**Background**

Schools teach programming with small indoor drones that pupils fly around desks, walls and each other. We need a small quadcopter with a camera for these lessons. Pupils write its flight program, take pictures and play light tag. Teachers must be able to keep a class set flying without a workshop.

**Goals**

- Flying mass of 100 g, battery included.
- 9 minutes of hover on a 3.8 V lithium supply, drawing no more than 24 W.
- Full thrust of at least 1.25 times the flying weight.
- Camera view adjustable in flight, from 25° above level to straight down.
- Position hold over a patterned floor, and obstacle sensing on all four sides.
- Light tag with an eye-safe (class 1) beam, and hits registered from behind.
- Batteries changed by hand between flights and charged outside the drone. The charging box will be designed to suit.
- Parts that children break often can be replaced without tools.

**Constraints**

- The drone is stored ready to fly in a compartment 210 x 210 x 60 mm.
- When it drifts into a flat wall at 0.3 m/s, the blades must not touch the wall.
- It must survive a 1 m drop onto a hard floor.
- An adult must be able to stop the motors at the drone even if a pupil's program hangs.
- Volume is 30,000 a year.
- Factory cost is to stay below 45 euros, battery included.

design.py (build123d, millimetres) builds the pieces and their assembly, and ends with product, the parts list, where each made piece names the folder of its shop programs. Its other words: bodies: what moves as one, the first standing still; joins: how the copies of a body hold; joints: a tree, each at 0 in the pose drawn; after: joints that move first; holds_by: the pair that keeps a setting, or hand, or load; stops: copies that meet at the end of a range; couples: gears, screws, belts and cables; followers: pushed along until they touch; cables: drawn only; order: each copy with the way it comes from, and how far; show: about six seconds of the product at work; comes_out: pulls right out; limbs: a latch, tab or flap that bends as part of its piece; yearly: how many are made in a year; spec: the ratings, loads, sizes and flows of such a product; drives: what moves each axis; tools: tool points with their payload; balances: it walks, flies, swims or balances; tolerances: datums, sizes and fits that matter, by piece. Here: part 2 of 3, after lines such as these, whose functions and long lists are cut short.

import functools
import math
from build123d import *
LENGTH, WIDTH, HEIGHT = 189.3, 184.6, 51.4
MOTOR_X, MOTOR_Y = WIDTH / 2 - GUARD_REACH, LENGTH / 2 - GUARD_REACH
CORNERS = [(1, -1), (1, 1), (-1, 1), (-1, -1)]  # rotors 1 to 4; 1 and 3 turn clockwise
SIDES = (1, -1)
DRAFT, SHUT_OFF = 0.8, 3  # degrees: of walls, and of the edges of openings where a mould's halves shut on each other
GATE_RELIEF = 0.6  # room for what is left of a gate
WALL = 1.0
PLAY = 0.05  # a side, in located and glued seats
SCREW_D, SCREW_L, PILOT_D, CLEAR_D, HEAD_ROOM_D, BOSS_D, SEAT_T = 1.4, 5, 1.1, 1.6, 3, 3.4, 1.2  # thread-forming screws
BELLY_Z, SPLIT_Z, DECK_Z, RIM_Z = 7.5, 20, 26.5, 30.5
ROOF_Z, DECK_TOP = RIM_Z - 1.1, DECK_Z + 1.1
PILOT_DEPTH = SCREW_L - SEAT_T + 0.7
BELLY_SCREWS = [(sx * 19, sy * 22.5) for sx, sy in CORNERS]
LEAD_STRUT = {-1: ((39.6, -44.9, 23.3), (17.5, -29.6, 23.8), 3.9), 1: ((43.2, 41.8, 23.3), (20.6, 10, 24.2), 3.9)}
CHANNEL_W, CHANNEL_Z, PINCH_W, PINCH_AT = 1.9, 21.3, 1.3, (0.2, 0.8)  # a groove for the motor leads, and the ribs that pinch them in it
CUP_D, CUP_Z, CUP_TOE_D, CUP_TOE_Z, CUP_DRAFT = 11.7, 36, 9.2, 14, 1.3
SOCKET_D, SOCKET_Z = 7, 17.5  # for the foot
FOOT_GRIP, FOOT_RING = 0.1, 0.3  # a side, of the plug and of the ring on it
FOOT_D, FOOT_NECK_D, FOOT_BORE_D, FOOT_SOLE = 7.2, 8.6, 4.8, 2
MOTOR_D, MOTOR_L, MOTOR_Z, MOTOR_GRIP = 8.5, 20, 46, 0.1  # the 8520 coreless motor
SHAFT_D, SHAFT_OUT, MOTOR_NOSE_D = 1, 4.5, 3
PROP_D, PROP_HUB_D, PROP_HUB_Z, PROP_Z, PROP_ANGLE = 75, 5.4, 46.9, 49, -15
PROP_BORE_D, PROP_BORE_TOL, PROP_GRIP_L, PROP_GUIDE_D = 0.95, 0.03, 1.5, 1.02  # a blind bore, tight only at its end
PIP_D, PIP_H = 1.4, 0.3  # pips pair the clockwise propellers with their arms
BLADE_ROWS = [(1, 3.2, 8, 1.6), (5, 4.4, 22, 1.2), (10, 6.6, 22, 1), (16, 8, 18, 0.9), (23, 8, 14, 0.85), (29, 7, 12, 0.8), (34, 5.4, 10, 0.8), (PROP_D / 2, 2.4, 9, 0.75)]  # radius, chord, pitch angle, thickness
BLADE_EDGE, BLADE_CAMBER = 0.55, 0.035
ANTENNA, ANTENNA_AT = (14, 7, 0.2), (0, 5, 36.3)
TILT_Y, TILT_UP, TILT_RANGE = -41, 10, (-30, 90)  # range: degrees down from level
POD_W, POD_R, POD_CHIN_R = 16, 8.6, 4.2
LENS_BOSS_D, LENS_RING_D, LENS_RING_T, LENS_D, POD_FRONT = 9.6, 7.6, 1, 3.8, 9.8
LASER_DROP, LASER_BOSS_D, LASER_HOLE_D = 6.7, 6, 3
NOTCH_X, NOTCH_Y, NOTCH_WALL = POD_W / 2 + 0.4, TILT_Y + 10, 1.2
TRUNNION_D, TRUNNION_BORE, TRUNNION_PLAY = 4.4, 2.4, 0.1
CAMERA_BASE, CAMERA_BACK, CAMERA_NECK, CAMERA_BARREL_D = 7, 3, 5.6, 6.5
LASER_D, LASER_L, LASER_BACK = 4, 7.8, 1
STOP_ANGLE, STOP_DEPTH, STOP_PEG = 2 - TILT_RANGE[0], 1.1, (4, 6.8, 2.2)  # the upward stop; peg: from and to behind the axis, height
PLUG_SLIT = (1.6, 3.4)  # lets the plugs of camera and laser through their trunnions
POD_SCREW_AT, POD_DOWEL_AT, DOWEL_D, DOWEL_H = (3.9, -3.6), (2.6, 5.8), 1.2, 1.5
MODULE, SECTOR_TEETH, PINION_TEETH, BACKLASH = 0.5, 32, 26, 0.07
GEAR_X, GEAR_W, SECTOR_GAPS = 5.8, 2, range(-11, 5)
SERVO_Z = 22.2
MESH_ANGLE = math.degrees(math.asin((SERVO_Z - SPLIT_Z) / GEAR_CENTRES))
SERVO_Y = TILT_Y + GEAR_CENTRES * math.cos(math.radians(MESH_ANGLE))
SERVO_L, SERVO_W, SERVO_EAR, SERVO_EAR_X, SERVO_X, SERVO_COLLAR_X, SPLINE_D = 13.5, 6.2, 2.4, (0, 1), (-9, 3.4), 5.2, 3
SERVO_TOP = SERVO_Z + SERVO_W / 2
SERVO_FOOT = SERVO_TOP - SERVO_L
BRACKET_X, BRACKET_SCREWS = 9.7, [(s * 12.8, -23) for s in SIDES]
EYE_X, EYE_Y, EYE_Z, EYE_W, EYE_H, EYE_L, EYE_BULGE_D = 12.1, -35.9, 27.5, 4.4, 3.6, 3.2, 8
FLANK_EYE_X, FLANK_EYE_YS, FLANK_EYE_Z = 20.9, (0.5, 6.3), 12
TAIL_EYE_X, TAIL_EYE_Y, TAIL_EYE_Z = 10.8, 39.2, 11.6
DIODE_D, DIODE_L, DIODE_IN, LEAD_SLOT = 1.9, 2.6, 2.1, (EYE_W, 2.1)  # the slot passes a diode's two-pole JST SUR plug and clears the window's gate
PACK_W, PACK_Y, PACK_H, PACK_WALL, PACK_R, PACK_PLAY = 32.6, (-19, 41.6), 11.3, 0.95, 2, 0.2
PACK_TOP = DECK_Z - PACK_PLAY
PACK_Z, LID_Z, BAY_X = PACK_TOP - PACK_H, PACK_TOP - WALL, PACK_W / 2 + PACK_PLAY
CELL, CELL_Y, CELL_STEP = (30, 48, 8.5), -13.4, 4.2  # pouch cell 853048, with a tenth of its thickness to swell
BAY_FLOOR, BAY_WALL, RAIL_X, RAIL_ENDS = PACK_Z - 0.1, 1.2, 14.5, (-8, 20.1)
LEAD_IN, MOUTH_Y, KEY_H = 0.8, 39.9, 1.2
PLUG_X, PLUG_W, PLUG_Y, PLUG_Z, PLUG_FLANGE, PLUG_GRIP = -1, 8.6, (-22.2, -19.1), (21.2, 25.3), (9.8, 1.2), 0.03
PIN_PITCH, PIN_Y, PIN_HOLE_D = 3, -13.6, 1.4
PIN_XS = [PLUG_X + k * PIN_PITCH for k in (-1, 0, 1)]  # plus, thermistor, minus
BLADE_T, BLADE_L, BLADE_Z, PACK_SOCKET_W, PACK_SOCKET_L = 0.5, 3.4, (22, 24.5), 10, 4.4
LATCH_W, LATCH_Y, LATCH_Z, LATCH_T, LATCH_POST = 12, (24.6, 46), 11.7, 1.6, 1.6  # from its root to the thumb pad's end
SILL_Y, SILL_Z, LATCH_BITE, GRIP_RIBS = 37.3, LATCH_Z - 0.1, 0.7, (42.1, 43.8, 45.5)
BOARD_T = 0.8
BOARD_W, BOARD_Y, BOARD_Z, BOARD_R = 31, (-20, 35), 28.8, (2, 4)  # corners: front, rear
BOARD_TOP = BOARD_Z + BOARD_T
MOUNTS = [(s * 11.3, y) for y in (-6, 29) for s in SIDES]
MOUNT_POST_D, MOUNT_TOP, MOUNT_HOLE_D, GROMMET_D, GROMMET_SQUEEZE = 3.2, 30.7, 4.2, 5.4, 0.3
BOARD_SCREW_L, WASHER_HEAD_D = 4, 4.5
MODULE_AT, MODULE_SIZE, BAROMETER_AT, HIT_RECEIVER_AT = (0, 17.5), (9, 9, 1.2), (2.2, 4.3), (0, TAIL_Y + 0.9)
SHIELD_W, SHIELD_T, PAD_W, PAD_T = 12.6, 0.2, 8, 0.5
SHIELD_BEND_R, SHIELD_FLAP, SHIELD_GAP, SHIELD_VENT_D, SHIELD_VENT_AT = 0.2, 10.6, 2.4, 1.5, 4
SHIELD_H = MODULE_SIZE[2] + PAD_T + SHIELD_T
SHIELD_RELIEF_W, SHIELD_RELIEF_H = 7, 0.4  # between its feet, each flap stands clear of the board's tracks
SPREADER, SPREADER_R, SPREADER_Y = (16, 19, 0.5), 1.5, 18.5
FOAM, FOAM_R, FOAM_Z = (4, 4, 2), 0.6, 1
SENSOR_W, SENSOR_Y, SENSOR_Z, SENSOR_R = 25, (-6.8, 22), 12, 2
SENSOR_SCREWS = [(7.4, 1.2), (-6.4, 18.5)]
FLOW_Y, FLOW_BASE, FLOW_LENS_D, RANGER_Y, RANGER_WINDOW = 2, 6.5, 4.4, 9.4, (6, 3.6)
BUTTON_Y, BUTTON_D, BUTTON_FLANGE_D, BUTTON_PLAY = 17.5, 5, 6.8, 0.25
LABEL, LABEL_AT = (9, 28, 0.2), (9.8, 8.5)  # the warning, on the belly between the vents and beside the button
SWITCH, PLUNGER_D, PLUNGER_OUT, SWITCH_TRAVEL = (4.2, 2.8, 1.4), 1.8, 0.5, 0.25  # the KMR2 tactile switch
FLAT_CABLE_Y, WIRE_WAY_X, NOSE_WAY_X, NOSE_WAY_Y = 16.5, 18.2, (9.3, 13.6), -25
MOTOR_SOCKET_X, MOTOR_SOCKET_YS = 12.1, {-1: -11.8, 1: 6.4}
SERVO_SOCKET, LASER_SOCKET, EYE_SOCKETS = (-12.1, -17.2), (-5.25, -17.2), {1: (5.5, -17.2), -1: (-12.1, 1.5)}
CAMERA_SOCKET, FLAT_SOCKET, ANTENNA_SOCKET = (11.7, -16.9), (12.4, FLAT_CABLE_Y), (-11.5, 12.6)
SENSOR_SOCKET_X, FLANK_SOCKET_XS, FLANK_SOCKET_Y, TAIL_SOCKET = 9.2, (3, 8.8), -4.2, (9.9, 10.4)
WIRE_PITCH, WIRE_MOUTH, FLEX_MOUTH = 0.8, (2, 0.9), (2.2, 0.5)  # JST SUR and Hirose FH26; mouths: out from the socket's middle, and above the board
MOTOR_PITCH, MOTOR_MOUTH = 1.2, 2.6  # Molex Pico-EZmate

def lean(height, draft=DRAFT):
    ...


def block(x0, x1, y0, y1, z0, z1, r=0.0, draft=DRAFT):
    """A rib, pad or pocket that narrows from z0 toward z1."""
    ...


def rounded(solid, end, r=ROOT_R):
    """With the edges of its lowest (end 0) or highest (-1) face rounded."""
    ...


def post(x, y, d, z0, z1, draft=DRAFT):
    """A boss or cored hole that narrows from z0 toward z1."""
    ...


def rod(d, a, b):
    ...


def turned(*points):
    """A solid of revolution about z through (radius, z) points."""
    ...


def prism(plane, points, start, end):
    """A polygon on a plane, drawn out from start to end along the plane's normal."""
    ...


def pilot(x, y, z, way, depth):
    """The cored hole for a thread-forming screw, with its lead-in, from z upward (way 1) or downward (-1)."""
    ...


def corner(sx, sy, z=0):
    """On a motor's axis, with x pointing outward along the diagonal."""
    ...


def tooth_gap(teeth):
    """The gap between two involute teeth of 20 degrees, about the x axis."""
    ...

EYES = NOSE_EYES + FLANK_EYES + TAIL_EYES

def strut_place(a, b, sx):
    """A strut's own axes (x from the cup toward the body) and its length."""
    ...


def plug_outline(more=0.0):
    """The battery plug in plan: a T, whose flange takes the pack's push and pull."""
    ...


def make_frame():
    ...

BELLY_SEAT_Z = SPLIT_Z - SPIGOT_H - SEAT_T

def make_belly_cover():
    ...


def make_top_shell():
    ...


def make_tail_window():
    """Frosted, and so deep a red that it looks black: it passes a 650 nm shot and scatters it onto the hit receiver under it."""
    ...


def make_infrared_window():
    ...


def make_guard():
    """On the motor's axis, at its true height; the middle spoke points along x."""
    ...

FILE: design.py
@functools.cache
def make_foot():
    plug_r, top = SOCKET_D / 2 + FOOT_GRIP, SOCKET_Z - 0.2
    ring = [(plug_r, top - 1.9), (SOCKET_D / 2 + FOOT_RING, top - 1.7), (SOCKET_D / 2 + FOOT_RING, top - 1.3)]
    with BuildPart() as foot:
        with BuildSketch(Plane.XZ) as side:
            Polygon((0, 0), (FOOT_D / 2, 0), (FOOT_NECK_D / 2, CUP_TOE_Z), (plug_r, CUP_TOE_Z), *ring, (plug_r - 0.25, top), (FOOT_BORE_D / 2 + 0.25, top), (FOOT_BORE_D / 2, FOOT_SOLE), (0, FOOT_SOLE), align=None)
            fillet([v for v in side.vertices() if v.X > 0 and v.Y < FOOT_SOLE + 0.1], 1.4)
        revolve(axis=Axis.Z)
    return foot.part


def blade_point(row, hand, along, off):
    """On a blade's section: along runs from -1 to 1 over the chord, off is the height above the camber line."""
    r, chord, pitch = row[0], row[1], math.radians(row[2])
    return Vector(r, along * chord / 2 * math.cos(pitch), hand * along * chord / 2 * math.sin(pitch) + BLADE_CAMBER * chord * (1 - along**2) + off)


def propeller(hand):
    """hand 1 turns anticlockwise seen from above. The blades' middle plane is z = 0."""
    sections = []
    for row in BLADE_ROWS:
        top, under = ([blade_point(row, hand, a, s * (BLADE_EDGE if a else row[3]) / 2) for a in (-1, 0, 1)] for s in SIDES)
        sections.append(Wire([Edge.make_three_point_arc(*top), Edge.make_line(top[2], under[2]), Edge.make_three_point_arc(*under[::-1]), Edge.make_line(under[0], top[0])]))
    blade = Solid.make_loft(sections)
    r, low, high = PROP_HUB_D / 2, PROP_HUB_Z - PROP_Z, HEIGHT - PROP_Z
    guide, grip, tip = PROP_GUIDE_D / 2, PROP_BORE_D / 2, MOTOR_Z + SHAFT_OUT - PROP_Z  # the shaft's tip stops the hub clear of the motor
    with BuildPart() as prop:
        add(turned((0, low), (r - lean(low), low), (r, 0), (r - lean(high), high), (0, high)))
        fillet(prop.edges().group_by(Axis.Z)[-1], 1)
        with PolarLocations(0, 2):
            add(blade)
            if hand < 0:
                at = blade_point(BLADE_ROWS[2], hand, 0, 0)
                add(post(at.X, at.Y, PIP_D, at.Z, at.Z + BLADE_ROWS[2][3] / 2 + PIP_H, 10))
        add(turned((0, low), (guide + 0.3, low), (guide, low + 0.3), (guide, tip - PROP_GRIP_L - 0.2), (grip, tip - PROP_GRIP_L), (grip, tip), (0, tip)), mode=Mode.SUBTRACT)
    return prop.part


def make_propeller_clockwise():
    return propeller(-1)


def make_propeller_anticlockwise():
    return propeller(1)


def make_motor_can():
    """Coreless motor 8520; its front face is z = 0."""
    with BuildPart() as can:
        Cylinder(MOTOR_D / 2, MOTOR_L, align=(Align.CENTER, Align.CENTER, Align.MAX))
        fillet(can.edges().group_by(Axis.Z)[-1], 0.4)
        Cylinder(MOTOR_NOSE_D / 2, 0.5, align=(Align.CENTER, Align.CENTER, Align.MIN))
        with Locations((0, 0, -MOTOR_L)):
            Cylinder(MOTOR_D / 2 - 0.5, 0.8, mode=Mode.SUBTRACT)  # the brush cap lies inside the rim
        with PolarLocations(MOTOR_D * 0.3, 3, 90):
            Hole(0.35, 0.6)
        with Locations((0, 0, 0.5)):
            Hole(SHAFT_D / 2 + 0.03, MOTOR_L - 1.5)
    return can.part


def make_motor_shaft():
    with BuildPart() as shaft:
        with Locations((0, 0, SHAFT_OUT)):
            Cylinder(SHAFT_D / 2, SHAFT_OUT + MOTOR_L - 3, align=(Align.CENTER, Align.CENTER, Align.MAX))
        chamfer(shaft.edges().group_by(Axis.Z)[-1], 0.1)
    return shaft.part


# ======================================================================== Camera. Its pieces look along -x, y is up and z is the tilt axis
SECTOR_ANGLES = [MESH_ANGLE + TILT_UP + k * 360 / SECTOR_TEETH for k in SECTOR_GAPS]


def pod_drum(side, wall=0.0):
    """Half of the drum with its chin; with a wall, the room inside."""
    depth = POD_W / 2 - wall
    with BuildPart() as drum:
        for z, less in ((0, wall), (side * depth, wall + lean(depth))):
            r = POD_R - less
            with BuildSketch(Plane.XY.offset(z)):
                with BuildLine():
                    CenterArc((0, 0), r, -90, 270)
                    FilletPolyline((-r, 0), (-r, -r), (0, -r), radius=POD_CHIN_R - less)
                make_face()
        loft(ruled=True)
        if not wall:
            fillet(drum.faces().sort_by(Axis.Z)[-1 if side > 0 else 0].edges(), 0.4)
    return drum.part


def pod_noses():
    """The bosses round lens and laser."""
    with BuildPart() as laser:
        add(rod(LASER_BOSS_D, (0, -LASER_DROP, 0), (-POD_FRONT, -LASER_DROP, 0)))
        fillet(laser.edges().filter_by(GeomType.CIRCLE), 0.5)
    with BuildPart() as lens:
        add(rod(LENS_BOSS_D, (-CAMERA_NECK, 0, 0), (-POD_FRONT + 0.1, 0, 0)))
        fillet(lens.edges().filter_by(GeomType.CIRCLE).sort_by(Axis.X)[0], 0.3)
    return [lens.part, laser.part]


def pod_bores():
    """Seats for lens ring, camera and laser, and the way out for the laser's leads."""
    steps = [(LENS_RING_D + 2 * PLAY, 0, POD_FRONT - LENS_RING_T + 0.3, POD_FRONT + 1), (CAMERA_BARREL_D + 2 * PLAY, 0, CAMERA_NECK - 0.1, POD_FRONT)]
    steps += [(LASER_D + 2 * PLAY, -LASER_DROP, LASER_BACK - PLAY, LASER_BACK + LASER_L + PLAY), (LASER_HOLE_D, -LASER_DROP, 2, POD_FRONT + 1), (1.6, -LASER_DROP + 0.1, -0.3, 2)]
    return [rod(d, (-a, y, 0), (-b, y, 0)) for d, y, a, b in steps]


def stop_recess(more=0.0):
    """In the left side, for the belly's peg, which meets its upper end. Downward, the laser's boss meets the nose's wall."""
    up, r = math.radians(STOP_ANGLE), POD_R + 3
    edge = Vector(-math.sin(up), math.cos(up)) * more
    outline = [(edge.X, edge.Y), (r * math.cos(up) + edge.X, r * math.sin(up) + edge.Y), (r, -r), (-3 - more, -r), (-3 - more, -2 + more)]
    return prism(Plane.XY, outline, -POD_W, STOP_DEPTH + more - POD_W / 2) - post(0, 0, 2 * (STOP_PEG[0] - 0.4 - more), -POD_W, 0, 0)


def pod_room(side):
    deep = side * POD_W / 2
    with BuildPart() as room:
        add(pod_drum(side, WALL))
        add(block(-12, -CAMERA_NECK + lean(deep), -12, LENS_BOSS_D / 2, deep, 0), mode=Mode.SUBTRACT)  # carries camera and laser in front
        add(block(-LASER_BACK - 1.2, 0.1, -12, LASER_BOSS_D / 2 - LASER_DROP, deep, 0), mode=Mode.SUBTRACT)  # and the laser behind
        add(block(-CAMERA_BACK + PLAY, -CAMERA_BACK + 1.2 + PLAY, -2.6, 2.6, deep, side * 2), mode=Mode.SUBTRACT)  # behind the camera
        add(post(*POD_DOWEL_AT, BOSS_D + 0.6, deep, 0), mode=Mode.SUBTRACT)
        add(post(*POD_SCREW_AT, BOSS_D + 0.3 if side > 0 else HEAD_ROOM_D + 2.2, deep, 0), mode=Mode.SUBTRACT)
        if side > 0:
            add(turned((POD_R - 2.3, POD_W / 2), (POD_R - 2.25, GEAR_X - 1.35), (POD_R, GEAR_X - 1.35), (POD_R, POD_W / 2)) & block(-4.5, 10, -10, 10, 0, 10, draft=0), mode=Mode.SUBTRACT)  # backs the teeth
        else:
            add(stop_recess(WALL + 0.15), mode=Mode.SUBTRACT)
    return room.part


def housing_half(side):
    with BuildPart() as half:
        add(pod_drum(side))
        add(pod_noses())
        split(bisect_by=Plane.XY, keep=Keep.TOP if side > 0 else Keep.BOTTOM)
        end = NOTCH_X + NOTCH_WALL
        collar = NOTCH_X - 0.15  # takes the end thrust
        add(turned((0, side * POD_W / 2), (TRUNNION_D / 2 + 0.7, side * POD_W / 2), (TRUNNION_D / 2 + 0.7, side * collar), (TRUNNION_D / 2, side * collar), (TRUNNION_D / 2, side * (end - 0.2)), (TRUNNION_D / 2 - 0.2, side * end), (0, side * end)))
        add(pod_room(side), mode=Mode.SUBTRACT)
        add(pod_bores(), mode=Mode.SUBTRACT)
        add(post(0, 0, TRUNNION_BORE, side * (POD_W / 2 - WALL - 0.1), side * end, 0), mode=Mode.SUBTRACT)
        add(block(-PLUG_SLIT[0] / 2, PLUG_SLIT[0] / 2, 0, PLUG_SLIT[1], side * (POD_W / 2 - WALL - 0.1), side * end, draft=0), mode=Mode.SUBTRACT)
        if side > 0:
            with BuildSketch(Plane.XY.offset(GEAR_X - 0.3)):
                add([Rot(0, 0, a) * tooth_gap(SECTOR_TEETH) for a in SECTOR_ANGLES])
            extrude(amount=POD_W / 2, mode=Mode.SUBTRACT)
            add(pilot(*POD_SCREW_AT, 0, 1, PILOT_DEPTH), mode=Mode.SUBTRACT)
            add(post(*POD_DOWEL_AT, DOWEL_D + 3 * PLAY, 0, DOWEL_H + 0.4, 0), mode=Mode.SUBTRACT)
        else:
            add(stop_recess(), mode=Mode.SUBTRACT)
            add(post(*POD_DOWEL_AT, DOWEL_D, 0, DOWEL_H, 2))
            add([post(*POD_SCREW_AT, HEAD_ROOM_D + 2 * lean(7), -POD_W / 2, -SEAT_T), post(*POD_SCREW_AT, CLEAR_D, -SEAT_T, 0, 0)], mode=Mode.SUBTRACT)
    return half.part


@functools.cache
def make_camera_housing_right():
    return housing_half(1)


@functools.cache
def make_camera_housing_left():
    return housing_half(-1)


def make_lens_ring():
    with BuildPart() as ring:
        add(turned((LENS_D / 2, 0), (LENS_RING_D / 2, 0), (LENS_RING_D / 2, LENS_RING_T - 0.2), (LENS_RING_D / 2 - 0.2, LENS_RING_T), (LENS_D / 2 + 0.4, LENS_RING_T), (LENS_D / 2, LENS_RING_T - 0.6)))
    return ring.part


def make_camera_module():
    front = POD_FRONT - LENS_RING_T + 0.3 - GATE_RELIEF  # the ring's gate lies in this gap
    with BuildPart() as camera:
        add(block(-CAMERA_NECK, -CAMERA_BACK, -CAMERA_BASE / 2, CAMERA_BASE / 2, -CAMERA_BASE / 2, CAMERA_BASE / 2, draft=0))
        add(rod(CAMERA_BARREL_D, (-CAMERA_NECK, 0, 0), (-front, 0, 0)))
        add(rod(LENS_D - 0.2, (-front, 0, 0), (-front - 1, 0, 0)))
        fillet(camera.edges().sort_by(Axis.X)[0], 0.5)
    return camera.part


def make_laser_module():
    with BuildPart() as laser:
        add(rod(LASER_D, (-LASER_BACK, -LASER_DROP, 0), (-LASER_BACK - LASER_L, -LASER_DROP, 0)))
        add(rod(LASER_HOLE_D - 0.4, (-LASER_BACK, -LASER_DROP, 0), (-LASER_BACK - LASER_L - 0.5, -LASER_DROP, 0)))  # its lens
    return laser.part


# ======================================================================== Tilt drive: the servo's axis is z, and y is up
def make_servo_case():
    top, foot = SERVO_TOP - SERVO_Z, SERVO_FOOT - SERVO_Z
    with BuildPart() as case:
        add(block(-SERVO_W / 2, SERVO_W / 2, foot, top, *SERVO_X, 0.4, 0))
        add(block(-SERVO_W / 2 + 0.6, SERVO_W / 2 - 0.6, foot - SERVO_EAR, top + SERVO_EAR, *SERVO_EAR_X, 0.8, 0))
        add(post(0, 0, SERVO_W - 0.4, SERVO_X[1], SERVO_COLLAR_X, 0))
        add(post(0, 0, SPLINE_D + 0.1, SERVO_COLLAR_X, SERVO_X[1] - 1, 0), mode=Mode.SUBTRACT)
    return case.part


def spline_section(more=0.0):
    with BuildSketch() as section:
        Circle(SPLINE_D / 2 - 0.2 + more)
        with PolarLocations(SPLINE_D / 2 - 0.2 + more, 10):
            Circle(0.2)
    return section.sketch


def make_servo_output():
    with BuildPart() as output:
        add(post(0, 0, SPLINE_D, SERVO_X[1] - 0.9, SERVO_COLLAR_X + 0.2, 0))
        with BuildSketch(Plane.XY.offset(SERVO_COLLAR_X + 0.2)):
            add(spline_section())
        extrude(amount=GEAR_X + GEAR_W - SERVO_COLLAR_X - 0.2)
    return output.part


@functools.cache
def make_pinion():
    pitch = 360 / PINION_TEETH
    with BuildPart() as pinion:
        with BuildSketch(Plane.XY.offset(GEAR_X)):
            Circle(MODULE * (PINION_TEETH + 2) / 2)
            add([Rot(0, 0, (k + 0.5) * pitch) * tooth_gap(PINION_TEETH) for k in range(PINION_TEETH)], mode=Mode.SUBTRACT)
        extrude(amount=GEAR_W)
        add(post(0, 0, SPLINE_D + 2.4, GEAR_X, SERVO_COLLAR_X + 0.2, 0))
        add(turned((2.7, GEAR_X + GEAR_W), (2.9, GEAR_X + WALL), (4.7, GEAR_X + WALL), (4.9, GEAR_X + GEAR_W)), mode=Mode.SUBTRACT)  # thins the web
        with BuildSketch(Plane.XY.offset(SERVO_COLLAR_X)):
            add(spline_section(-0.015))
        extrude(amount=GEAR_W + 1, mode=Mode.SUBTRACT)
    return pinion.part


BRACKET_Y = (SERVO_Y - SERVO_W / 2 + 0.4, BRACKET_SCREWS[0][1] + 1.8)


def bracket_line(off=0.0):
    """The strap's upper face from end to end (x, z), or a line that lies off below it."""
    end, leg = BRACKET_SCREWS[0][0] + 1.8, BRACKET_X + off * WALL
    right = [(leg - lean(SPLIT_Z - SERVO_FOOT, SHUT_OFF + 0.5), SERVO_FOOT - off * WALL), (leg, SPLIT_Z - off * SEAT_T), (end, SPLIT_Z - off * SEAT_T)]
    return [(-x, z) for x, z in right[::-1]] + right


@functools.cache
def make_servo_bracket():
    with BuildPart() as bracket:
        add(prism(Plane.XZ, bracket_line() + bracket_line(1)[::-1], -BRACKET_Y[1] - 1, -BRACKET_Y[0] + 1))
        add(block(-20, 20, *BRACKET_Y, SPLIT_Z, SERVO_FOOT - WALL), mode=Mode.INTERSECT)
        add(block(SERVO_EAR_X[0] - PLAY, SERVO_EAR_X[1] + PLAY, BRACKET_Y[0] - 1, SERVO_Y + SERVO_W / 2 - 0.5, SERVO_FOOT - 2, SERVO_FOOT + 1, draft=0), mode=Mode.SUBTRACT)  # takes the servo's ear
        add([block(s * (BRACKET_X + WALL), s * 20, BRACKET_Y[0] - 1, BRACKET_SCREWS[0][1] - 2, SERVO_FOOT, SPLIT_Z + 1, draft=0) for s in SIDES], mode=Mode.SUBTRACT)  # leaves the wires their way
        add([post(x, y, CLEAR_D, SPLIT_Z - 2, SPLIT_Z + 1, 0) for x, y in BRACKET_SCREWS], mode=Mode.SUBTRACT)
    return bracket.part


# ======================================================================== Battery pack
SOCKET_Y = (PACK_Y[0], PACK_Y[0] + PACK_SOCKET_L)


def pack_block(inset, z0, z1):
    return block(-PACK_W / 2 + inset, PACK_W / 2 - inset, PACK_Y[0] + inset, PACK_Y[1] - inset, z0, z1, max(PACK_R - inset, 0.3), 0.6)


def socket_gap():
    return block(PLUG_X - PACK_SOCKET_W / 2 + 0.6, PLUG_X + PACK_SOCKET_W / 2 - 0.6, PACK_Y[0] - 2, PACK_Y[0] + 1.5, LID_Z, PLUG_Z[0], draft=SHUT_OFF)


def nose_chamfer(z, size):
    """Takes the pack's front edge at height z away; size is positive for a lower edge."""
    y = PACK_Y[0] - 1
    return prism(Plane.YZ, [(y, z), (y + 1 + abs(size), z), (y, z + size + math.copysign(1, size))], -PACK_W, PACK_W)


def latch_gap():
    """Between the latch and the tray's floor, which stops it before it is overbent."""
    top, far = LATCH_Z + LATCH_T, LATCH_Y[1] + 1
    return [(LATCH_Y[0], PACK_Z - lean(PACK_Y[1] - LATCH_Y[0], 0.6)), (LATCH_Y[0], top), (far, top - lean(far - LATCH_Y[0], 0.6)), (far, PACK_Z), (PACK_Y[1] - 0.3, PACK_Z)]


@functools.cache
def latch():
    """A leaf under the tray, with a square barb. The thumb lifts it with about 6 N against a finger on the lid's tab, and the two draw the pack."""
    root, catch, barb = LATCH_Y[0] - LATCH_POST, SILL_Y - 0.15, SILL_Z - LATCH_BITE
    with BuildPart() as leaf:
        add(prism(Plane.YZ, [(root - 0.05, PACK_Z), (root, LATCH_Z + 0.6), (root + 0.6, LATCH_Z), (catch - 2.4, LATCH_Z), (catch - 0.7, barb), (catch, barb), (catch, LATCH_Z), (LATCH_Y[1], LATCH_Z), (LATCH_Y[1], PACK_Z)], -LATCH_W, LATCH_W))
        add([block(-LATCH_W, LATCH_W, y - 0.5, y + 0.5, LATCH_Z, LATCH_Z - 0.5, draft=15) for y in GRIP_RIBS])
        add(block(-LATCH_W / 2, LATCH_W / 2, root - 5, LATCH_Y[1], PACK_Z, barb, 1.5), mode=Mode.INTERSECT)
        add(prism(Plane.YZ, latch_gap(), -LATCH_W, LATCH_W), mode=Mode.SUBTRACT)
    return leaf.part


@functools.cache
def make_battery_tray():
    floor, half = PACK_Z + PACK_WALL, PACK_SOCKET_W / 2 + 1
    with BuildPart() as tray:
        add(pack_block(0, LID_Z, PACK_Z))
        add(latch())
        add(block(-0.5, 0.5, PACK_Y[0] + 1.2, LATCH_Y[0] - 0.5, PACK_Z, PACK_Z - KEY_H, 0.45))  # a key: upside down, it meets the deck's edge
        add(nose_chamfer(PACK_Z, LEAD_IN), mode=Mode.SUBTRACT)
        add(rounded(pack_block(PACK_WALL, LID_Z, floor), 0), mode=Mode.SUBTRACT)
        add(block(PLUG_X - half, PLUG_X + half, SOCKET_Y[1] - PLAY, CELL_Y - PLAY, floor, PLUG_Z[0] + 1.5, draft=0.6))  # backs the socket and keeps it off the cell
        add([block(PLUG_X + s * 2.9, PLUG_X + s * 4, PACK_Y[0] + 0.5, SOCKET_Y[1] + 0.2, floor, PLUG_Z[0]) for s in SIDES])  # and carries it
        add(block(-CELL[0] / 2 + 6, CELL[0] / 2 - 6, CELL_Y + CELL[1] + 0.5, CELL_Y + CELL[1] + 1.7, floor, floor + 4))  # behind the cell
        add(socket_gap(), mode=Mode.SUBTRACT)
    return tray.part


@functools.cache
def make_battery_lid():
    inside = PACK_W / 2 - PACK_WALL - PLAY
    with BuildPart() as lid:
        add(pack_block(0, LID_Z, PACK_TOP))
        chamfer(lid.faces().sort_by(Axis.Z)[-1].edges(), 0.3)
        add(nose_chamfer(PACK_TOP, -0.6), mode=Mode.SUBTRACT)
        add(block(-LATCH_W / 2, LATCH_W / 2, PACK_Y[1] - 3, LATCH_Y[1], LID_Z, PACK_TOP, 1.5))  # the finger's tab
        add([block(1.4 - LATCH_W / 2, LATCH_W / 2 - 1.4, y - 0.55, y + 0.45, PACK_TOP, PACK_TOP + 0.5, draft=15) for y in GRIP_RIBS])
        add(block(-inside + 1, inside - 1, PACK_Y[1] - PACK_WALL - PLAY - 1.2, PACK_Y[1] - PACK_WALL - PLAY, LID_Z, LID_Z - 1.2))  # tongues locate it for welding
        for y0, y1 in ((PACK_Y[0] + PACK_WALL + PLAY, CELL_Y - 0.6), (CELL_Y + CELL[1] + 0.6, PACK_Y[1] - PACK_WALL - 2.4)):
            add([block(s * inside, s * (inside - 1.2), y0, y1, LID_Z, LID_Z - 1.2, 0.55) for s in SIDES])
    return lid.part


def make_cell():
    with BuildPart() as cell:
        Box(*CELL, align=(Align.CENTER, Align.MIN, Align.MIN))
        fillet(cell.edges().filter_by(Axis.Y), 2)
        add(block(-CELL[0], CELL[0], -1, CELL_STEP, 5.5, CELL[2] + 1, draft=0), mode=Mode.SUBTRACT)  # the protection board lies taped on this step
    return cell.part


def plug_blades(more=0.0):
    return [block(x - BLADE_T / 2, x + BLADE_T / 2, PLUG_Y[1], PLUG_Y[1] + BLADE_L + more, BLADE_Z[0] - more, BLADE_Z[1] + more, draft=0) for x in PIN_XS]


def make_battery_socket():
    left, right = PLUG_X - PACK_SOCKET_W / 2, PLUG_X + PACK_SOCKET_W / 2
    with BuildPart() as socket:
        add(block(left, right, PACK_Y[0] + PACK_WALL + 0.1, SOCKET_Y[1] - 0.05, PLUG_Z[0], LID_Z - PLAY, draft=0))
        add(block(left + 0.9, right - 0.9, PACK_Y[0], PACK_Y[0] + 2, PLUG_Z[0], LID_Z - PLAY, draft=0))
        add(plug_blades(0.2), mode=Mode.SUBTRACT)
    return socket.part


def make_battery_plug():
    with BuildPart() as plug:
        add(prism(Plane.XY, plug_outline(), *PLUG_Z))
        add(plug_blades())
    return plug.part


# ======================================================================== Boards and what they carry
def make_main_board():
    with BuildPart() as board:
        with BuildSketch() as outline:
            with Locations((0, sum(BOARD_Y) / 2)):
                Rectangle(BOARD_W, BOARD_Y[1] - BOARD_Y[0])
            for end, r in zip((0, -1), BOARD_R):
                fillet(outline.vertices().group_by(Axis.Y)[end], r)
        extrude(amount=BOARD_T)
        with Locations(*MOUNTS):
            Hole(MOUNT_HOLE_D / 2)
        with Locations(*[(x, PIN_Y) for x in PIN_XS]):
            Hole(PIN_HOLE_D / 2)
    return board.part


def make_sensor_board():
    """Its parts are on top as drawn; it is fitted face down."""
    with BuildPart() as board:
        add(block(-SENSOR_W / 2, SENSOR_W / 2, *SENSOR_Y, 0, BOARD_T, SENSOR_R, 0))
        with Locations(*[(-x, y) for x, y in SENSOR_SCREWS]):
            Hole(CLEAR_D / 2)
    return board.part


def make_grommet():
    """Taller than its post: the screw seats on the post and squeezes both flanges."""
    z0, z1, bore, waist, flange = DECK_TOP - BOARD_Z, MOUNT_TOP - BOARD_Z + GROMMET_SQUEEZE, MOUNT_POST_D / 2, MOUNT_HOLE_D / 2, GROMMET_D / 2
    with BuildPart() as grommet:
        add(turned((bore, z0), (flange - 0.3, z0), (flange, z0 + 0.3), (flange, 0), (waist, 0), (waist, BOARD_T), (flange, BOARD_T), (flange - 0.4, z1), (bore, z1)))
    return grommet.part


def make_video_module():
    with BuildPart() as module:
        Box(*MODULE_SIZE, align=(Align.CENTER, Align.CENTER, Align.MIN))
    return module.part


def make_shield():
    """A lid with a flap on each side, two of them split. Each flap has a foot at both ends; the feet are z = 0."""
    outer, top = SHIELD_W / 2, SHIELD_H
    with BuildPart() as shield:
        for plane in (Plane.XZ, Plane.YZ):
            with BuildSketch(plane):
                for less, mode in ((0, Mode.ADD), (SHIELD_T, Mode.SUBTRACT)):
                    with Locations((0, (top - less - 1) / 2)):
                        RectangleRounded(2 * (outer - less), top - less + 1, SHIELD_BEND_R + SHIELD_T - less, mode=mode)
                split(bisect_by=Plane.XZ, keep=Keep.BOTTOM)
            extrude(amount=SHIELD_FLAP / 2, both=True)
        with PolarLocations(0, 2, angular_range=180):
            Box(SHIELD_RELIEF_W, 2 * SHIELD_W, 2 * SHIELD_RELIEF_H, mode=Mode.SUBTRACT)
        add([block(s * SHIELD_FLAP / 2, s * SHIELD_W, -SHIELD_GAP / 2, SHIELD_GAP / 2, 0, top, draft=0) for s in SIDES], mode=Mode.SUBTRACT)
        add([post(s * SHIELD_VENT_AT, s * SHIELD_VENT_AT, SHIELD_VENT_D, 0, top, 0) for s in SIDES], mode=Mode.SUBTRACT)
    return shield.part


def make_thermal_pad():
    with BuildPart() as pad:
        add(block(-PAD_W / 2, PAD_W / 2, -PAD_W / 2, PAD_W / 2, 0, PAD_T, 1, 0))
    return pad.part


def make_heat_spreader():
    with BuildPart() as spreader:
        add(block(-SPREADER[0] / 2, SPREADER[0] / 2, -SPREADER[1] / 2, SPREADER[1] / 2, 0, SPREADER[2], SPREADER_R, 0))
    return spreader.part


def make_barometer():
    with BuildPart() as chip:
        Box(2.5, 2, FOAM_Z, align=(Align.CENTER, Align.CENTER, Align.MIN))
    return chip.part


def make_barometer_foam():
    with BuildPart() as foam:
        add(block(-FOAM[0] / 2, FOAM[0] / 2, -FOAM[1] / 2, FOAM[1] / 2, 0, FOAM[2], FOAM_R, 0))
    return foam.part


def make_antenna():
    with BuildPart() as antenna:
        add(block(-ANTENNA[0] / 2, ANTENNA[0] / 2, -ANTENNA[1] / 2, ANTENNA[1] / 2, -ANTENNA[2], 0, 0.8, 0))
    return antenna.part


def make_flow_camera():
    with BuildPart() as camera:
        Box(FLOW_BASE, FLOW_BASE, 2.2, align=(Align.CENTER, Align.CENTER, Align.MIN))
        add(post(0, 0, FLOW_LENS_D, 2.2, SENSOR_Z - BELLY_Z - 0.5, 0))
        chamfer(camera.edges().group_by(Axis.Z)[-1], 0.3)
    return camera.part


def make_switch_body():
    with BuildPart() as body:
        Box(*SWITCH, align=(Align.CENTER, Align.CENTER, Align.MIN))
        add(post(0, 0, PLUNGER_D + 0.1, SWITCH[2], SWITCH[2] - 0.5 - SWITCH_TRAVEL, 0), mode=Mode.SUBTRACT)
    return body.part

def make_switch_plunger():
    with BuildPart() as plunger:
        add(post(0, 0, PLUNGER_D, SWITCH[2] - 0.5, SWITCH[2] + PLUNGER_OUT, 0))
    return plunger.part


def make_power_button():
    """Its face, flush with the belly, is z = 0."""
    r, top = BUTTON_D / 2, SENSOR_Z - SWITCH[2] - PLUNGER_OUT - BUTTON_PLAY - BELLY_Z
    with BuildPart() as button:
        add(turned((0, 0), (r - 0.2, 0), (r, 0.2), (r, WALL), (BUTTON_FLANGE_D / 2, WALL), (BUTTON_FLANGE_D / 2, WALL + 0.9), (1.1, WALL + 0.9), (1, top), (0, top)))
    return button.part


def make_warning_label():
    """Its adhesive face is z = 0."""
    with BuildPart() as label:
        add(block(-LABEL[0] / 2, LABEL[0] / 2, -LABEL[1] / 2, LABEL[1] / 2, -LABEL[2], 0, 1, 0))
    return label.part


def make_diode():
    """A 1.9 mm infrared emitter or receiver; its tip is z = 0."""
    with BuildPart() as diode:
        Cylinder(DIODE_D / 2, DIODE_L, align=(Align.CENTER, Align.CENTER, Align.MAX))
        fillet(diode.edges().group_by(Axis.Z)[-1], 0.7)
    return diode.part


def tapping_screw(length, head_d, washer_d=0.0):
    with BuildPart() as screw:
        if washer_d:
            add(post(0, 0, washer_d, 0, 0.3, 0))
        add(turned((0, -length), (0.15, -length), (SCREW_D / 2, 0.8 * SCREW_D - length), (SCREW_D / 2, 0), (head_d / 2, 0), (head_d / 2, 0.67), (0.35 * head_d, 1.16), (0, 1.16)))
        with Locations((0, 0, 1.16)):
            Box(1.4, 0.35, 1.2, mode=Mode.SUBTRACT)
            Box(0.35, 1.4, 1.2, mode=Mode.SUBTRACT)
    return screw.part


def make_screw():
    return tapping_screw(SCREW_L, 2.7)


def make_board_screw():
    return tapping_screw(BOARD_SCREW_L, 2.7, WASHER_HEAD_D)


# ======================================================================== Assembly
POD = Pos(0, TILT_Y, SPLIT_Z) * Rot(-TILT_UP, 0, 0) * Plane.YZ.location
SERVO = Pos(0, SERVO_Y, SERVO_Z) * Plane.YZ.location
FACE_DOWN = Rot(0, 180, 0)
MOTORS = [corner(*c, MOTOR_Z) for c in CORNERS]
PROPELLERS = [Location((sx * MOTOR_X, sy * MOTOR_Y, PROP_Z), (0, 0, PROP_ANGLE)) for sx, sy in CORNERS]
# Diodes: nose, right flank, left flank, tail; in each pair the emitter comes first
DIODES = [at * Pos(0, 0, DIODE_IN - EYE_L) for at in EYES]

if __name__ == "__main__":
    can, shaft, screw, board_screw, diode = make_motor_can(), make_motor_shaft(), make_screw(), make_board_screw(), make_diode()
    clockwise, anticlockwise, grommet, pad = make_propeller_clockwise(), make_propeller_anticlockwise(), make_grommet(), make_thermal_pad()
    assembly = Compound(children=[
        Location() * make_frame(),  # Frame-1
        Location() * make_belly_cover(),  # Belly cover-1
        Location() * make_top_shell(),  # Top shell-1
        Location() * make_tail_window(),  # Tail window-1
        *[at * make_infrared_window() for at in EYES],  # Infrared window
        *[at * diode for at in DIODES[::2]],  # Infrared emitter
        *[at * diode for at in DIODES[1::2]],  # Infrared receiver
        *[corner(*c) * make_guard() for c in CORNERS],  # Guard
        *[corner(*c) * make_foot() for c in CORNERS],  # Foot
        *[at * can for at in MOTORS[::2]],  # Clockwise motor can
        *[at * shaft for at in MOTORS[::2]],  # Clockwise motor shaft
        *[at * clockwise for at in PROPELLERS[::2]],  # Clockwise propeller
        *[at * can for at in MOTORS[1::2]],  # Anticlockwise motor can
        *[at * shaft for at in MOTORS[1::2]],  # Anticlockwise motor shaft
        *[at * anticlockwise for at in PROPELLERS[1::2]],  # Anticlockwise propeller
        POD * make_camera_housing_right(),  # Camera housing right-1
        POD * make_camera_housing_left(),  # Camera housing left-1
        POD * Location((LENS_RING_T - POD_FRONT - 0.3, 0, 0), (0, -90, 0)) * make_lens_ring(),  # Lens ring-1
        POD * make_camera_module(),  # Camera module-1
        POD * make_laser_module(),  # Laser module-1
        POD * Pos(*POD_SCREW_AT, -SEAT_T) * FACE_DOWN * screw,  # Screw-1
        SERVO * make_servo_case(),  # Tilt servo case-1
        SERVO * Rot(0, 0, MESH_ANGLE) * make_servo_output(),  # Tilt servo output-1
        SERVO * Rot(0, 0, MESH_ANGLE) * make_pinion(),  # Pinion-1
        Location() * make_servo_bracket(),  # Servo bracket-1
        *[Pos(x, y, SPLIT_Z - SEAT_T) * FACE_DOWN * screw for x, y in BRACKET_SCREWS],  # Screw
        *[Pos(x, y, BELLY_SEAT_Z) * FACE_DOWN * screw for x, y in BELLY_SCREWS],  # Screw
        Pos(0, 0, SENSOR_Z + BOARD_T) * FACE_DOWN * make_sensor_board(),  # Sensor board-1
        Pos(0, FLOW_Y, SENSOR_Z) * FACE_DOWN * make_flow_camera(),  # Flow camera-1
        Pos(0, BUTTON_Y, SENSOR_Z) * FACE_DOWN * make_switch_body(),  # Power switch body-1
        Pos(0, BUTTON_Y, SENSOR_Z) * FACE_DOWN * make_switch_plunger(),  # Power switch plunger-1
        Pos(0, BUTTON_Y, BELLY_Z) * make_power_button(),  # Power button-1
        Pos(*LABEL_AT, BELLY_Z) * make_warning_label(),  # Warning label-1
        Pos(0, 0, BOARD_Z) * make_main_board(),  # Main board-1
        *[Pos(x, y, BOARD_Z) * grommet for x, y in MOUNTS],  # Grommet
        *[Pos(x, y, MOUNT_TOP) * board_screw for x, y in MOUNTS],  # Board screw
        *[Pos(x, y, SENSOR_Z + BOARD_T) * board_screw for x, y in SENSOR_SCREWS],  # Board screw
        Location() * make_battery_plug(),  # Battery plug-1
        Pos(*MODULE_AT, BOARD_TOP) * make_video_module(),  # Video module-1
        Pos(*MODULE_AT, BOARD_TOP) * make_shield(),  # Shield-1
        Pos(*MODULE_AT, BOARD_TOP + MODULE_SIZE[2]) * pad,  # Gap pad-1
        Pos(*MODULE_AT, BOARD_TOP + SHIELD_H) * pad,  # Thermal tape-1
        Pos(MODULE_AT[0], SPREADER_Y, BOARD_TOP + SHIELD_H + PAD_T) * make_heat_spreader(),  # Heat spreader-1
        Pos(*BAROMETER_AT, BOARD_TOP) * make_barometer(),  # Barometer-1
        Pos(*BAROMETER_AT, BOARD_TOP + FOAM_Z) * make_barometer_foam(),  # Barometer foam-1
        Pos(*ANTENNA_AT) * make_antenna(),  # Antenna-1
        Location() * make_battery_tray(),  # Battery tray-1
        Location() * make_battery_lid(),  # Battery lid-1
        Pos(0, CELL_Y, PACK_Z + PACK_WALL) * make_cell(),  # Cell-1
        Location() * make_battery_socket(),  # Battery socket-1
    ])


# ======================================================================== Cables
RED, BLACK, BLUE, WHITE, GREY = (f"{colour} plastic" for colour in ("red", "black", "blue", "white", "grey"))
POWER_WIRE, MOTOR_WIRE, SERVO_WIRE, THIN_WIRE, FLEX, COAX, BUNDLE = 1.2, 0.7, 0.45, 0.38, 0.25, 0.8, 1  # outside diameters; the flat cable's thickness
# The flat cable is 4.2 wide. The camera has a round bundle of micro-coaxial wires, made to twist in a hinge, which ends on a 4.2 wide tab
# Each motor, diode and module comes with its own keyed plug, which passes every hole on its way; the plugs are left off
WIRE_Z, FLEX_Z = BOARD_TOP + WIRE_MOUTH[1], BOARD_TOP + FLEX_MOUTH[1]


def lead(d, finish, corners, body="airframe", in_camera=0, widest=6):
    """A cable along straight runs, bent at each corner as widely as they allow. Its first points may ride on the camera."""
    corners = [Vector(c) for c in corners]
    runs = [b - a for a, b in zip(corners, corners[1:])]
    turns = [0, *(math.tan(math.radians(a.get_angle(b)) / 2) for a, b in zip(runs, runs[1:])), 0]
    points = [(corners[0], runs[0])]
    for k in range(1, len(runs)):
        reach = turns[k] * min(widest * d, *(runs[j].length / (turns[j] + turns[j + 1]) for j in (k - 1, k)))
        points += [(corners[k] - runs[k - 1].normalized() * reach, runs[k - 1]), (corners[k] + runs[k].normalized() * reach, runs[k])]
    points.append((corners[-1], runs[-1]))
    points = [p for p, after in zip(points, points[1:]) if (p[0] - after[0]).length > 0.05] + points[-1:]
    through = [["camera" if k < in_camera else body, [round(v, 3) for v in at], [round(v, 4) for v in way.normalized()]] for k, (at, way) in enumerate(points)]
    return {"d": d, "finish": finish, "through": through}


def mouth(socket, poles, pole, back=0.0):
    """Where a wire enters its pole of a socket that faces the nose, or a point back from there."""
    return socket[0] + (pole - (poles + 1) / 2) * WIRE_PITCH, socket[1] - WIRE_MOUTH[0] - back, WIRE_Z


def motor_leads(sx, sy):
    """Down the cup, along the groove under the lowest strut, up the gallery behind the bay's wall and into the motor's socket."""
    place, length = strut_place(*LEAD_STRUT[sy][:2], 1)
    z, leads = (SPLIT_Z + CHANNEL_Z) / 2, []
    along = lambda s, off, height=z: tuple((place * Pos(s, off * -sy, height)).position)
    for side in SIDES:  # of the groove
        off, y = side * MOTOR_WIRE / 2, MOTOR_SOCKET_YS[sy] + sy * side * MOTOR_PITCH / 2
        if sy < 0:  # between the screw bosses and round the bay's corner
            inside = [along(length + 1.6 + off / 2, off), (16.1 - off, -21.5 + off / 2, z), (WIRE_WAY_X + 0.3 - off, -19 + off / 2, z), (WIRE_WAY_X + 0.3 - off, y, z)]
        else:
            inside = [along(length + 4.2 - off, off)]
        path = [along(-3.3, off, MOTOR_Z - MOTOR_L + 0.4), along(-3.3, off), *inside, (WIRE_WAY_X, y, WIRE_Z), (MOTOR_SOCKET_X + MOTOR_MOUTH, y, WIRE_Z)]
        plus, minus = (RED, BLUE) if sx * sy < 0 else (WHITE, BLACK)
        leads.append(lead(MOTOR_WIRE, plus if sx * sy * side < 0 else minus, [(sx * x, y, height) for x, y, height in path], widest=4))
    return leads


def over_deck(s, lane):
    """From the nose, over the deck's edge into the board's well; the lanes lie side by side from the middle outward."""
    x = s * (NOSE_WAY_X[0] + 0.5 + 0.45 * lane)
    return [(x, NOSE_WAY_Y - 2.6, DECK_TOP + 0.2), (x, NOSE_WAY_Y + 1, DECK_TOP + 1.3)]


def nose_leads():
    """Laser and camera leave the housing along the tilt axis, where they twist."""
    on_pod = lambda *at: tuple((POD * Pos(*at)).position)
    out_x, leads = NOTCH_X + NOTCH_WALL + 1, []
    for k, (off, finish) in enumerate(((0.22, BLACK), (-0.22, RED))):
        in_pod = [on_pod(-LASER_BACK, -LASER_DROP + 0.2, off), on_pod(1.2, -LASER_DROP + 0.2, off), on_pod(off, 0, off - 0.5)]
        axis = [(-NOTCH_X + 2, TILT_Y + off, SPLIT_Z), (-out_x - 0.2 + off, TILT_Y + off, SPLIT_Z), (-out_x - 0.2 + off, NOTCH_Y - 1, SPLIT_Z + 2.6)]
        plug = [mouth(LASER_SOCKET, 4, 3 - 2 * k, 2 - 0.3 * k), mouth(LASER_SOCKET, 4, 3 - 2 * k)]
        rise, top = over_deck(-1, k)
        leads.append(lead(THIN_WIRE, finish, [*in_pod, *axis, (*rise[:2], rise[2] - 0.7), top, *plug], in_camera=6, widest=4))
    back = EYE_Y + EYE_L - DIODE_IN + DIODE_L
    for k, finish in enumerate((RED, BLACK)):  # the emitter's, over the pinion's hood
        x, end = EYE_X - 0.4 + 0.8 * k, mouth(EYE_SOCKETS[1], 2, k + 1)
        way = [*over_deck(1, k + 1), (NOSE_WAY_X[0] + 0.7 + 0.45 * k, end[1] - 2.6 + 0.45 * k, WIRE_Z + 0.6), (end[0], end[1] - 2.4 + 0.45 * k, WIRE_Z + 0.4), end]
        leads.append(lead(THIN_WIRE, finish, [(x, back, EYE_Z), (x, back + 1.4, EYE_Z), *way]))
    for k, finish in enumerate((BLACK, WHITE)):  # the receiver's, over the sockets and the grommet ahead of its own
        x, end, (rise, top) = 0.4 - EYE_X - 0.8 * k, mouth(EYE_SOCKETS[-1], 2, 2 - k), over_deck(-1, k + 2)
        way = [rise, top, (top[0], BOARD_Y[0] - 0.5, WIRE_Z + 2), (end[0], MOUNTS[0][1] + 1.5, WIRE_Z + 2), (end[0], end[1] - 1.2, WIRE_Z), end]
        leads.append(lead(THIN_WIRE, finish, [(x, back, EYE_Z), (x, back + 1.4, EYE_Z), *way]))
    x, end_y, z = NOSE_WAY_X[1] - 1.3, CAMERA_SOCKET[1] - FLEX_MOUTH[0], FLEX_Z + 0.1
    bundle = [on_pod(-CAMERA_BACK, 0, -1), on_pod(0.2, 0, -1), (out_x + 0.2, TILT_Y - 0.4, SPLIT_Z), (out_x + 0.2, NOTCH_Y - 4, SPLIT_Z), (x, NOSE_WAY_Y - 3, SPLIT_Z + 2), (x, NOSE_WAY_Y - 2, DECK_TOP + 0.3)]
    bundle += [(CAMERA_SOCKET[0], end_y - 2.4, z), (CAMERA_SOCKET[0], end_y, z)]
    return leads + [lead(BUNDLE, BLACK, bundle, in_camera=3, widest=3)]


def servo_leads():
    """Signal, plus and minus, from the case's foot up beside the receiver's leads."""
    leads = []
    for k, finish in enumerate((WHITE, RED, BLACK)):
        x, y, z = 0.6 - NOSE_WAY_X[1] + 0.48 * k, SERVO_Y - 0.3, SERVO_Z - 0.6 + 0.6 * k
        path = [(SERVO_X[0], y, z), (x, y, z), (x, y, DECK_TOP - 0.1), (x, NOSE_WAY_Y + 1.2, DECK_TOP + 1.3), mouth(SERVO_SOCKET, 3, k + 1, 1.6), mouth(SERVO_SOCKET, 3, k + 1)]
        leads.append(lead(SERVO_WIRE, finish, path))
    return leads


def belly_leads():
    """From each flank and tail diode to its socket under the sensor board, well below the battery's rails."""
    deep, z, leads = EYE_L - DIODE_IN + DIODE_L, SENSOR_Z - WIRE_MOUTH[1], []
    for s in SIDES:
        for way in SIDES:
            off, finish = way * WIRE_PITCH / 2, RED if s * way < 0 else BLACK
            for k, (y, socket_x) in enumerate(zip(FLANK_EYE_YS, FLANK_SOCKET_XS)):  # a loop ahead of the board is the slack for plugging in
                lane, turn, x = RAIL_X - 1.3 - 1.1 * k + off / 2, FLANK_SOCKET_Y - 10 + 2.5 * k - off, socket_x - off
                path = [(FLANK_EYE_X - deep, y - off, FLANK_EYE_Z), (lane, y - off, FLANK_EYE_Z - 0.4), (lane, turn, z), (x, turn, z), (x, FLANK_SOCKET_Y - WIRE_MOUTH[0], z)]
                leads.append(lead(THIN_WIRE, finish, [(s * x, y, height) for x, y, height in path]))
            x, y, low = TAIL_EYE_X + off, TAIL_SOCKET[1] - off, z - 1.2
            path = [(x, TAIL_EYE_Y - deep, TAIL_EYE_Z), (x, TAIL_EYE_Y - deep - 3, TAIL_EYE_Z), (x - 2, RAIL_ENDS[1] + 6, low), (x + 1.5, RAIL_ENDS[1], low), (BAY_X - 1 + off, FLAT_CABLE_Y - 1, low), (BAY_X - 1 + off, y, z), (TAIL_SOCKET[0] + WIRE_MOUTH[0], y, z)]
            leads.append(lead(THIN_WIRE, finish, [(s * x, y, height) for x, y, height in path]))
    return leads


def board_links():
    """The flat cable between the boards, and the antenna's lead."""
    low = SENSOR_Z - FLEX_MOUTH[1]
    flat = [(SENSOR_SOCKET_X + FLEX_MOUTH[0], low), (WIRE_WAY_X, low), (WIRE_WAY_X, FLEX_Z), (FLAT_SOCKET[0] + FLEX_MOUTH[0], FLEX_Z)]
    (x, y), under, plug_z = ANTENNA_SOCKET, ANTENNA_AT[2] - ANTENNA[2] - COAX / 2 - PLAY, BOARD_TOP + 1.3 + COAX / 2
    coax = [(-2, ANTENNA_AT[1] - 2, under), (-2, ANTENNA_AT[1] - 4.5, under), (-2, -5, under - 1.2), (x + 2, -5, under - 1.8), (x, y - 5, plug_z + 0.9), (x, y, plug_z)]
    return [lead(FLEX, WHITE, [(x, FLAT_CABLE_Y, z) for x, z in flat]), lead(COAX, GREY, coax)]


def battery_leads():
    """Plus, thermistor and minus: from the protection board to the pack's socket, and from the plug in a loose arch to the floating board."""
    z, y, leads = sum(BLADE_Z) / 2 + 0.2, PLUG_Y[0] + 1.2, []
    top = BOARD_TOP + (PIN_Y - y) / 2
    for x, d, finish in zip(PIN_XS, (POWER_WIRE, SERVO_WIRE, POWER_WIRE), (RED, WHITE, BLACK)):
        leads.append(lead(d, finish, [(x, CELL_Y + CELL_STEP, z), (x, SOCKET_Y[1] - 0.05, z)], "battery"))
        leads.append(lead(d, finish, [(x, y, PLUG_Z[1]), (x, y, top), (x, PIN_Y, top), (x, PIN_Y, BOARD_TOP)], widest=9))
    return leads


CABLES = [cable for c in CORNERS for cable in motor_leads(*c)] + nose_leads() + servo_leads() + belly_leads() + board_links() + battery_leads()

ORANGE, DARK = "#ff6420 plastic", "#15151a plastic"
UP, DOWN, FRONT, REAR, LEFT, RIGHT = [0, 0, 1], [0, 0, -1], [0, -1, 0], [0, 1, 0], [-1, 0, 0], [1, 0, 0]
ROTORS = [(f"rotor {k + 1}", ("Clockwise", "Anticlockwise")[k % 2], k // 2 + 1) for k in range(4)]
SERVO_NAME = "digital micro servo 1.7 g, 13.5 x 6.2, coreless motor, 250:1 gears, overload clutch 0.02 N m, potentiometer on the output, 180 degrees, 3.7 V, 0.007 N m"
SWITCH_NAME = "tactile switch KMR2, 4.2 x 2.8 x 1.9, surface mount, 2 N"
LOOK = list(POD.x_axis.direction * -1)
LATCH_LIFT = 5.5  # degrees that the thumb bends the pack's latch
GEAR_RATIO = SECTOR_TEETH / PINION_TEETH


def copies(name, *numbers):
    return [f"{name}-{k}" for k in numbers]


def made(name, material, finish, **more):
    return {name: {"folder": name.lower().replace(" ", "_"), "material": material, "finish": finish, **more}}


def bought(name, what, material, finish, grams, **more):
    return {name: {"bought": what, "material": material, "finish": finish, "grams": grams, **more}}


def motor(hand):
    what = f"coreless motor 8.5 x 20, shaft 1, 3.7 V, 39000 rpm, 2 A, with plug, {hand.lower()}"
    return bought(f"{hand} motor can", what, "steel, nickel plated", "nickel", 4.9) | bought(f"{hand} motor shaft", what, "stainless steel", "steel", 0.18)


def thread(length):
    return [{"male": True, "d": SCREW_D, "pitch": -0.45, "from": [0, 0, 0], "to": [0, 0, -length]}]


def put(what, way=None, travel=30):
    return {"put": [what] if isinstance(what, str) else what} | ({"from": way, "travel": travel} if way else {})


def eye(k, way):
    """A diode is glued into its window, and the two go in from outside."""
    diode = f"Infrared {('emitter', 'receiver')[k % 2]}-{k // 2 + 1}"
    return [{"group": f"eye {k + 1}", "steps": [put(f"Infrared window-{k + 1}"), put(diode, [-v for v in way], 6)]}, put(f"@eye {k + 1}", way, 12)]


def flight(turns, **more):
    return {name: (1 if hand == "Anticlockwise" else -1) * 360 * turns for name, hand, _ in ROTORS} | more


product = {
    "name": "Programmable camera quadcopter",
    "yearly": 30000,
    "pieces": {
        **made("Frame", "PC-ABS", ORANGE),
        **made("Belly cover", "PC-ABS", ORANGE),
        **made("Top shell", "PC", "#f6f1ee plastic"),
        **made("Tail window", "PC", "#1c0d10 plastic"),
        **made("Infrared window", "PC", DARK),
        **made("Guard", "PP", "#ff7a24 plastic"),
        **made("Foot", "TPE", "#efe6df plastic"),
        **made("Clockwise propeller", "PA6", "clear"),
        **made("Anticlockwise propeller", "PA6", "clear"),
        **made("Camera housing right", "ABS", ORANGE),
        **made("Camera housing left", "ABS", ORANGE),
        **made("Lens ring", "ABS", "black plastic"),
        **made("Pinion", "acetal (POM)", "white plastic"),
        **made("Servo bracket", "acetal (POM)", "black plastic"),
        **made("Power button", "ABS", "white plastic"),
        **made("Battery tray", "PC-ABS V0", ORANGE),
        **made("Battery lid", "PC-ABS V0", ORANGE),
        **made("Grommet", "silicone", "grey plastic"),
        **made("Main board", "FR4", "green"),
        **made("Sensor board", "FR4", "green"),
        **made("Shield", "nickel silver", "nickel"),
        **made("Heat spreader", "aluminium 1050-H14", "aluminium"),
        **made("Barometer foam", "foam", "black"),  # open-cell polyurethane
        **motor("Clockwise"),
        **motor("Anticlockwise"),
        **bought("Tilt servo case", SERVO_NAME, "PA6", "black plastic", 1.6),
        **bought("Tilt servo output", SERVO_NAME, "acetal", "white plastic", 0.1),
        **bought("Camera module", "camera module 2 MP, 71 degree lens, 7 x 7, with its own regulators, on a micro-coaxial lead, 3 V 0.15 W", "plastic and glass", "#5a1414 plastic", 0.4),
        **bought("Laser module", "laser diode module 4 x 8, 650 nm, class 1, 3 V 20 mA", "brass", "#d21a10 plastic", 0.4),
        **bought("Flow camera", "optical flow and code camera module 6.5 x 6.5, surface mount, 3 V 0.06 W", "plastic and glass", "black plastic", 0.2),
        **bought("Video module", "system in package: video processor, memory, regulators and dual-band Wi-Fi, BGA 9 x 9, 3 V 0.7 W", "epoxy", "black plastic", 0.2),
        **bought("Gap pad", "soft thermal gap pad 8 x 8, adhesive on one side, 3 W/mK", "filled silicone", "#7fa6c9 plastic", 0.1),  # 0.75 thick, drawn as the shield squeezes it to 0.5
        **bought("Thermal tape", "double-sided thermal tape 8 x 8 x 0.5, 1.5 W/mK", "filled acrylic adhesive", "white plastic", 0.06),
        **bought("Barometer", "barometer chip BMP280", "steel", "steel", 0.02),
        **bought("Antenna", "adhesive flex antenna 2.4 and 5.8 GHz, 14 x 7, with U.FL lead", "polyimide", "black plastic", 0.1),
        **bought("Warning label", "printed label 9 x 28 x 0.2, laminated, self-adhesive: 'Keep hands and faces away from the blades. To stop: adults only, from below'", "polyester", "#ffd21a plastic", 0.07),
        **bought("Infrared emitter", "infrared LED 1.9 mm, 940 nm, 1.3 V 30 mA, 0.04 W", "epoxy", "clear", 0.02),
        **bought("Infrared receiver", "infrared phototransistor 1.9 mm, 940 nm", "epoxy", "black plastic", 0.02),
        **bought("Power switch body", SWITCH_NAME, "PA6", "steel", 0.05),
        **bought("Power switch plunger", SWITCH_NAME, "PA6", "black plastic", 0.01),
        **bought("Cell", "lithium pouch cell 853048, 3.8 V, 1.2 Ah, 15 C, with protection board and thermistor", "cell in aluminium foil", "aluminium", 24),
        **bought("Battery plug", "blade plug, 3 poles, pitch 3, 20 A, flanged, on leads, gold plated", "PA6 and phosphor bronze", "black plastic", 0.5),
        **bought("Battery socket", "blade socket, 3 poles, pitch 3, 20 A, gold plated", "PA6 and phosphor bronze", "black plastic", 0.35),
        **bought("Screw", "thread-forming pan head screw for plastics 1.4 x 5", "steel", "zinc steel", 0.07, threads=thread(SCREW_L)),
        **bought("Board screw", "thread-forming washer head screw for plastics 1.4 x 4", "steel", "zinc steel", 0.09, threads=thread(BOARD_SCREW_L)),
    },
    "bodies": {
        "airframe": ["Frame-1"],
        **{name: [f"{hand} motor shaft-{k}", f"{hand} propeller-{k}"] for name, hand, k in ROTORS},
        "camera": ["Camera housing right-1", "Camera housing left-1", "Lens ring-1", "Camera module-1", "Laser module-1", "Screw-1"],
        "servo shaft": ["Tilt servo output-1", "Pinion-1"],
        "button": ["Power button-1"],
        "plunger": ["Power switch plunger-1"],
        "battery": ["Battery tray-1", "Battery lid-1", "Cell-1", "Battery socket-1"],
    },
    "joins": [
        *[[f"{hand} motor can-{k}", "Frame-1", "press"] for _, hand, k in ROTORS],  # the can flattens six crush ribs, drawn unflattened
        *[[f"{hand} propeller-{k}", f"{hand} motor shaft-{k}", "press"] for _, hand, k in ROTORS],  # pushed on with about 50 N until the shaft bottoms, and pried off to change it
        *[[foot, "Frame-1", "press"] for foot in copies("Foot", 1, 2, 3, 4)],
        *[[guard, "Frame-1", "snap"] for guard in copies("Guard", 1, 2, 3, 4)],
        *[[f"Infrared window-{k + 1}", "Frame-1" if k < 2 else "Belly cover-1", "glue"] for k in range(len(EYES))],
        *[[f"Infrared {('emitter', 'receiver')[k % 2]}-{k // 2 + 1}", f"Infrared window-{k + 1}", "glue"] for k in range(len(EYES))],
        ["Tail window-1", "Top shell-1", "glue"],
        ["Warning label-1", "Belly cover-1", "glue"],  # by its own adhesive back
        ["Antenna-1", "Top shell-1", "glue"],  # by its own adhesive back
        ["Top shell-1", "Frame-1", "snap"],
        *[[part, "Camera housing right-1", "glue"] for part in ("Camera module-1", "Laser module-1", "Lens ring-1")],
        ["Pinion-1", "Tilt servo output-1", "press"],  # the spline carries the torque, and the walls of its slot keep it on
        ["Battery plug-1", "Frame-1", "press"],
        *[[part, "Main board-1", "solder"] for part in ("Video module-1", "Barometer-1", "Shield-1")],
        *[[part, "Sensor board-1", "solder"] for part in ("Flow camera-1", "Power switch body-1")],
        *[[grommet, "Main board-1", "snap"] for grommet in copies("Grommet", 1, 2, 3, 4)],  # soft flanges buttoned through the holes
        ["Gap pad-1", "Video module-1", "glue"],
        ["Thermal tape-1", "Shield-1", "glue"],
        ["Heat spreader-1", "Thermal tape-1", "glue"],
        ["Barometer foam-1", "Barometer-1", "glue"],  # by a ring of adhesive that leaves the chip's vent open
        ["Cell-1", "Battery tray-1", "glue"],  # by double-sided tape
        ["Battery lid-1", "Battery tray-1", "weld"],  # ultrasonic, and the pack is changed whole; the energy director is left off
    ],
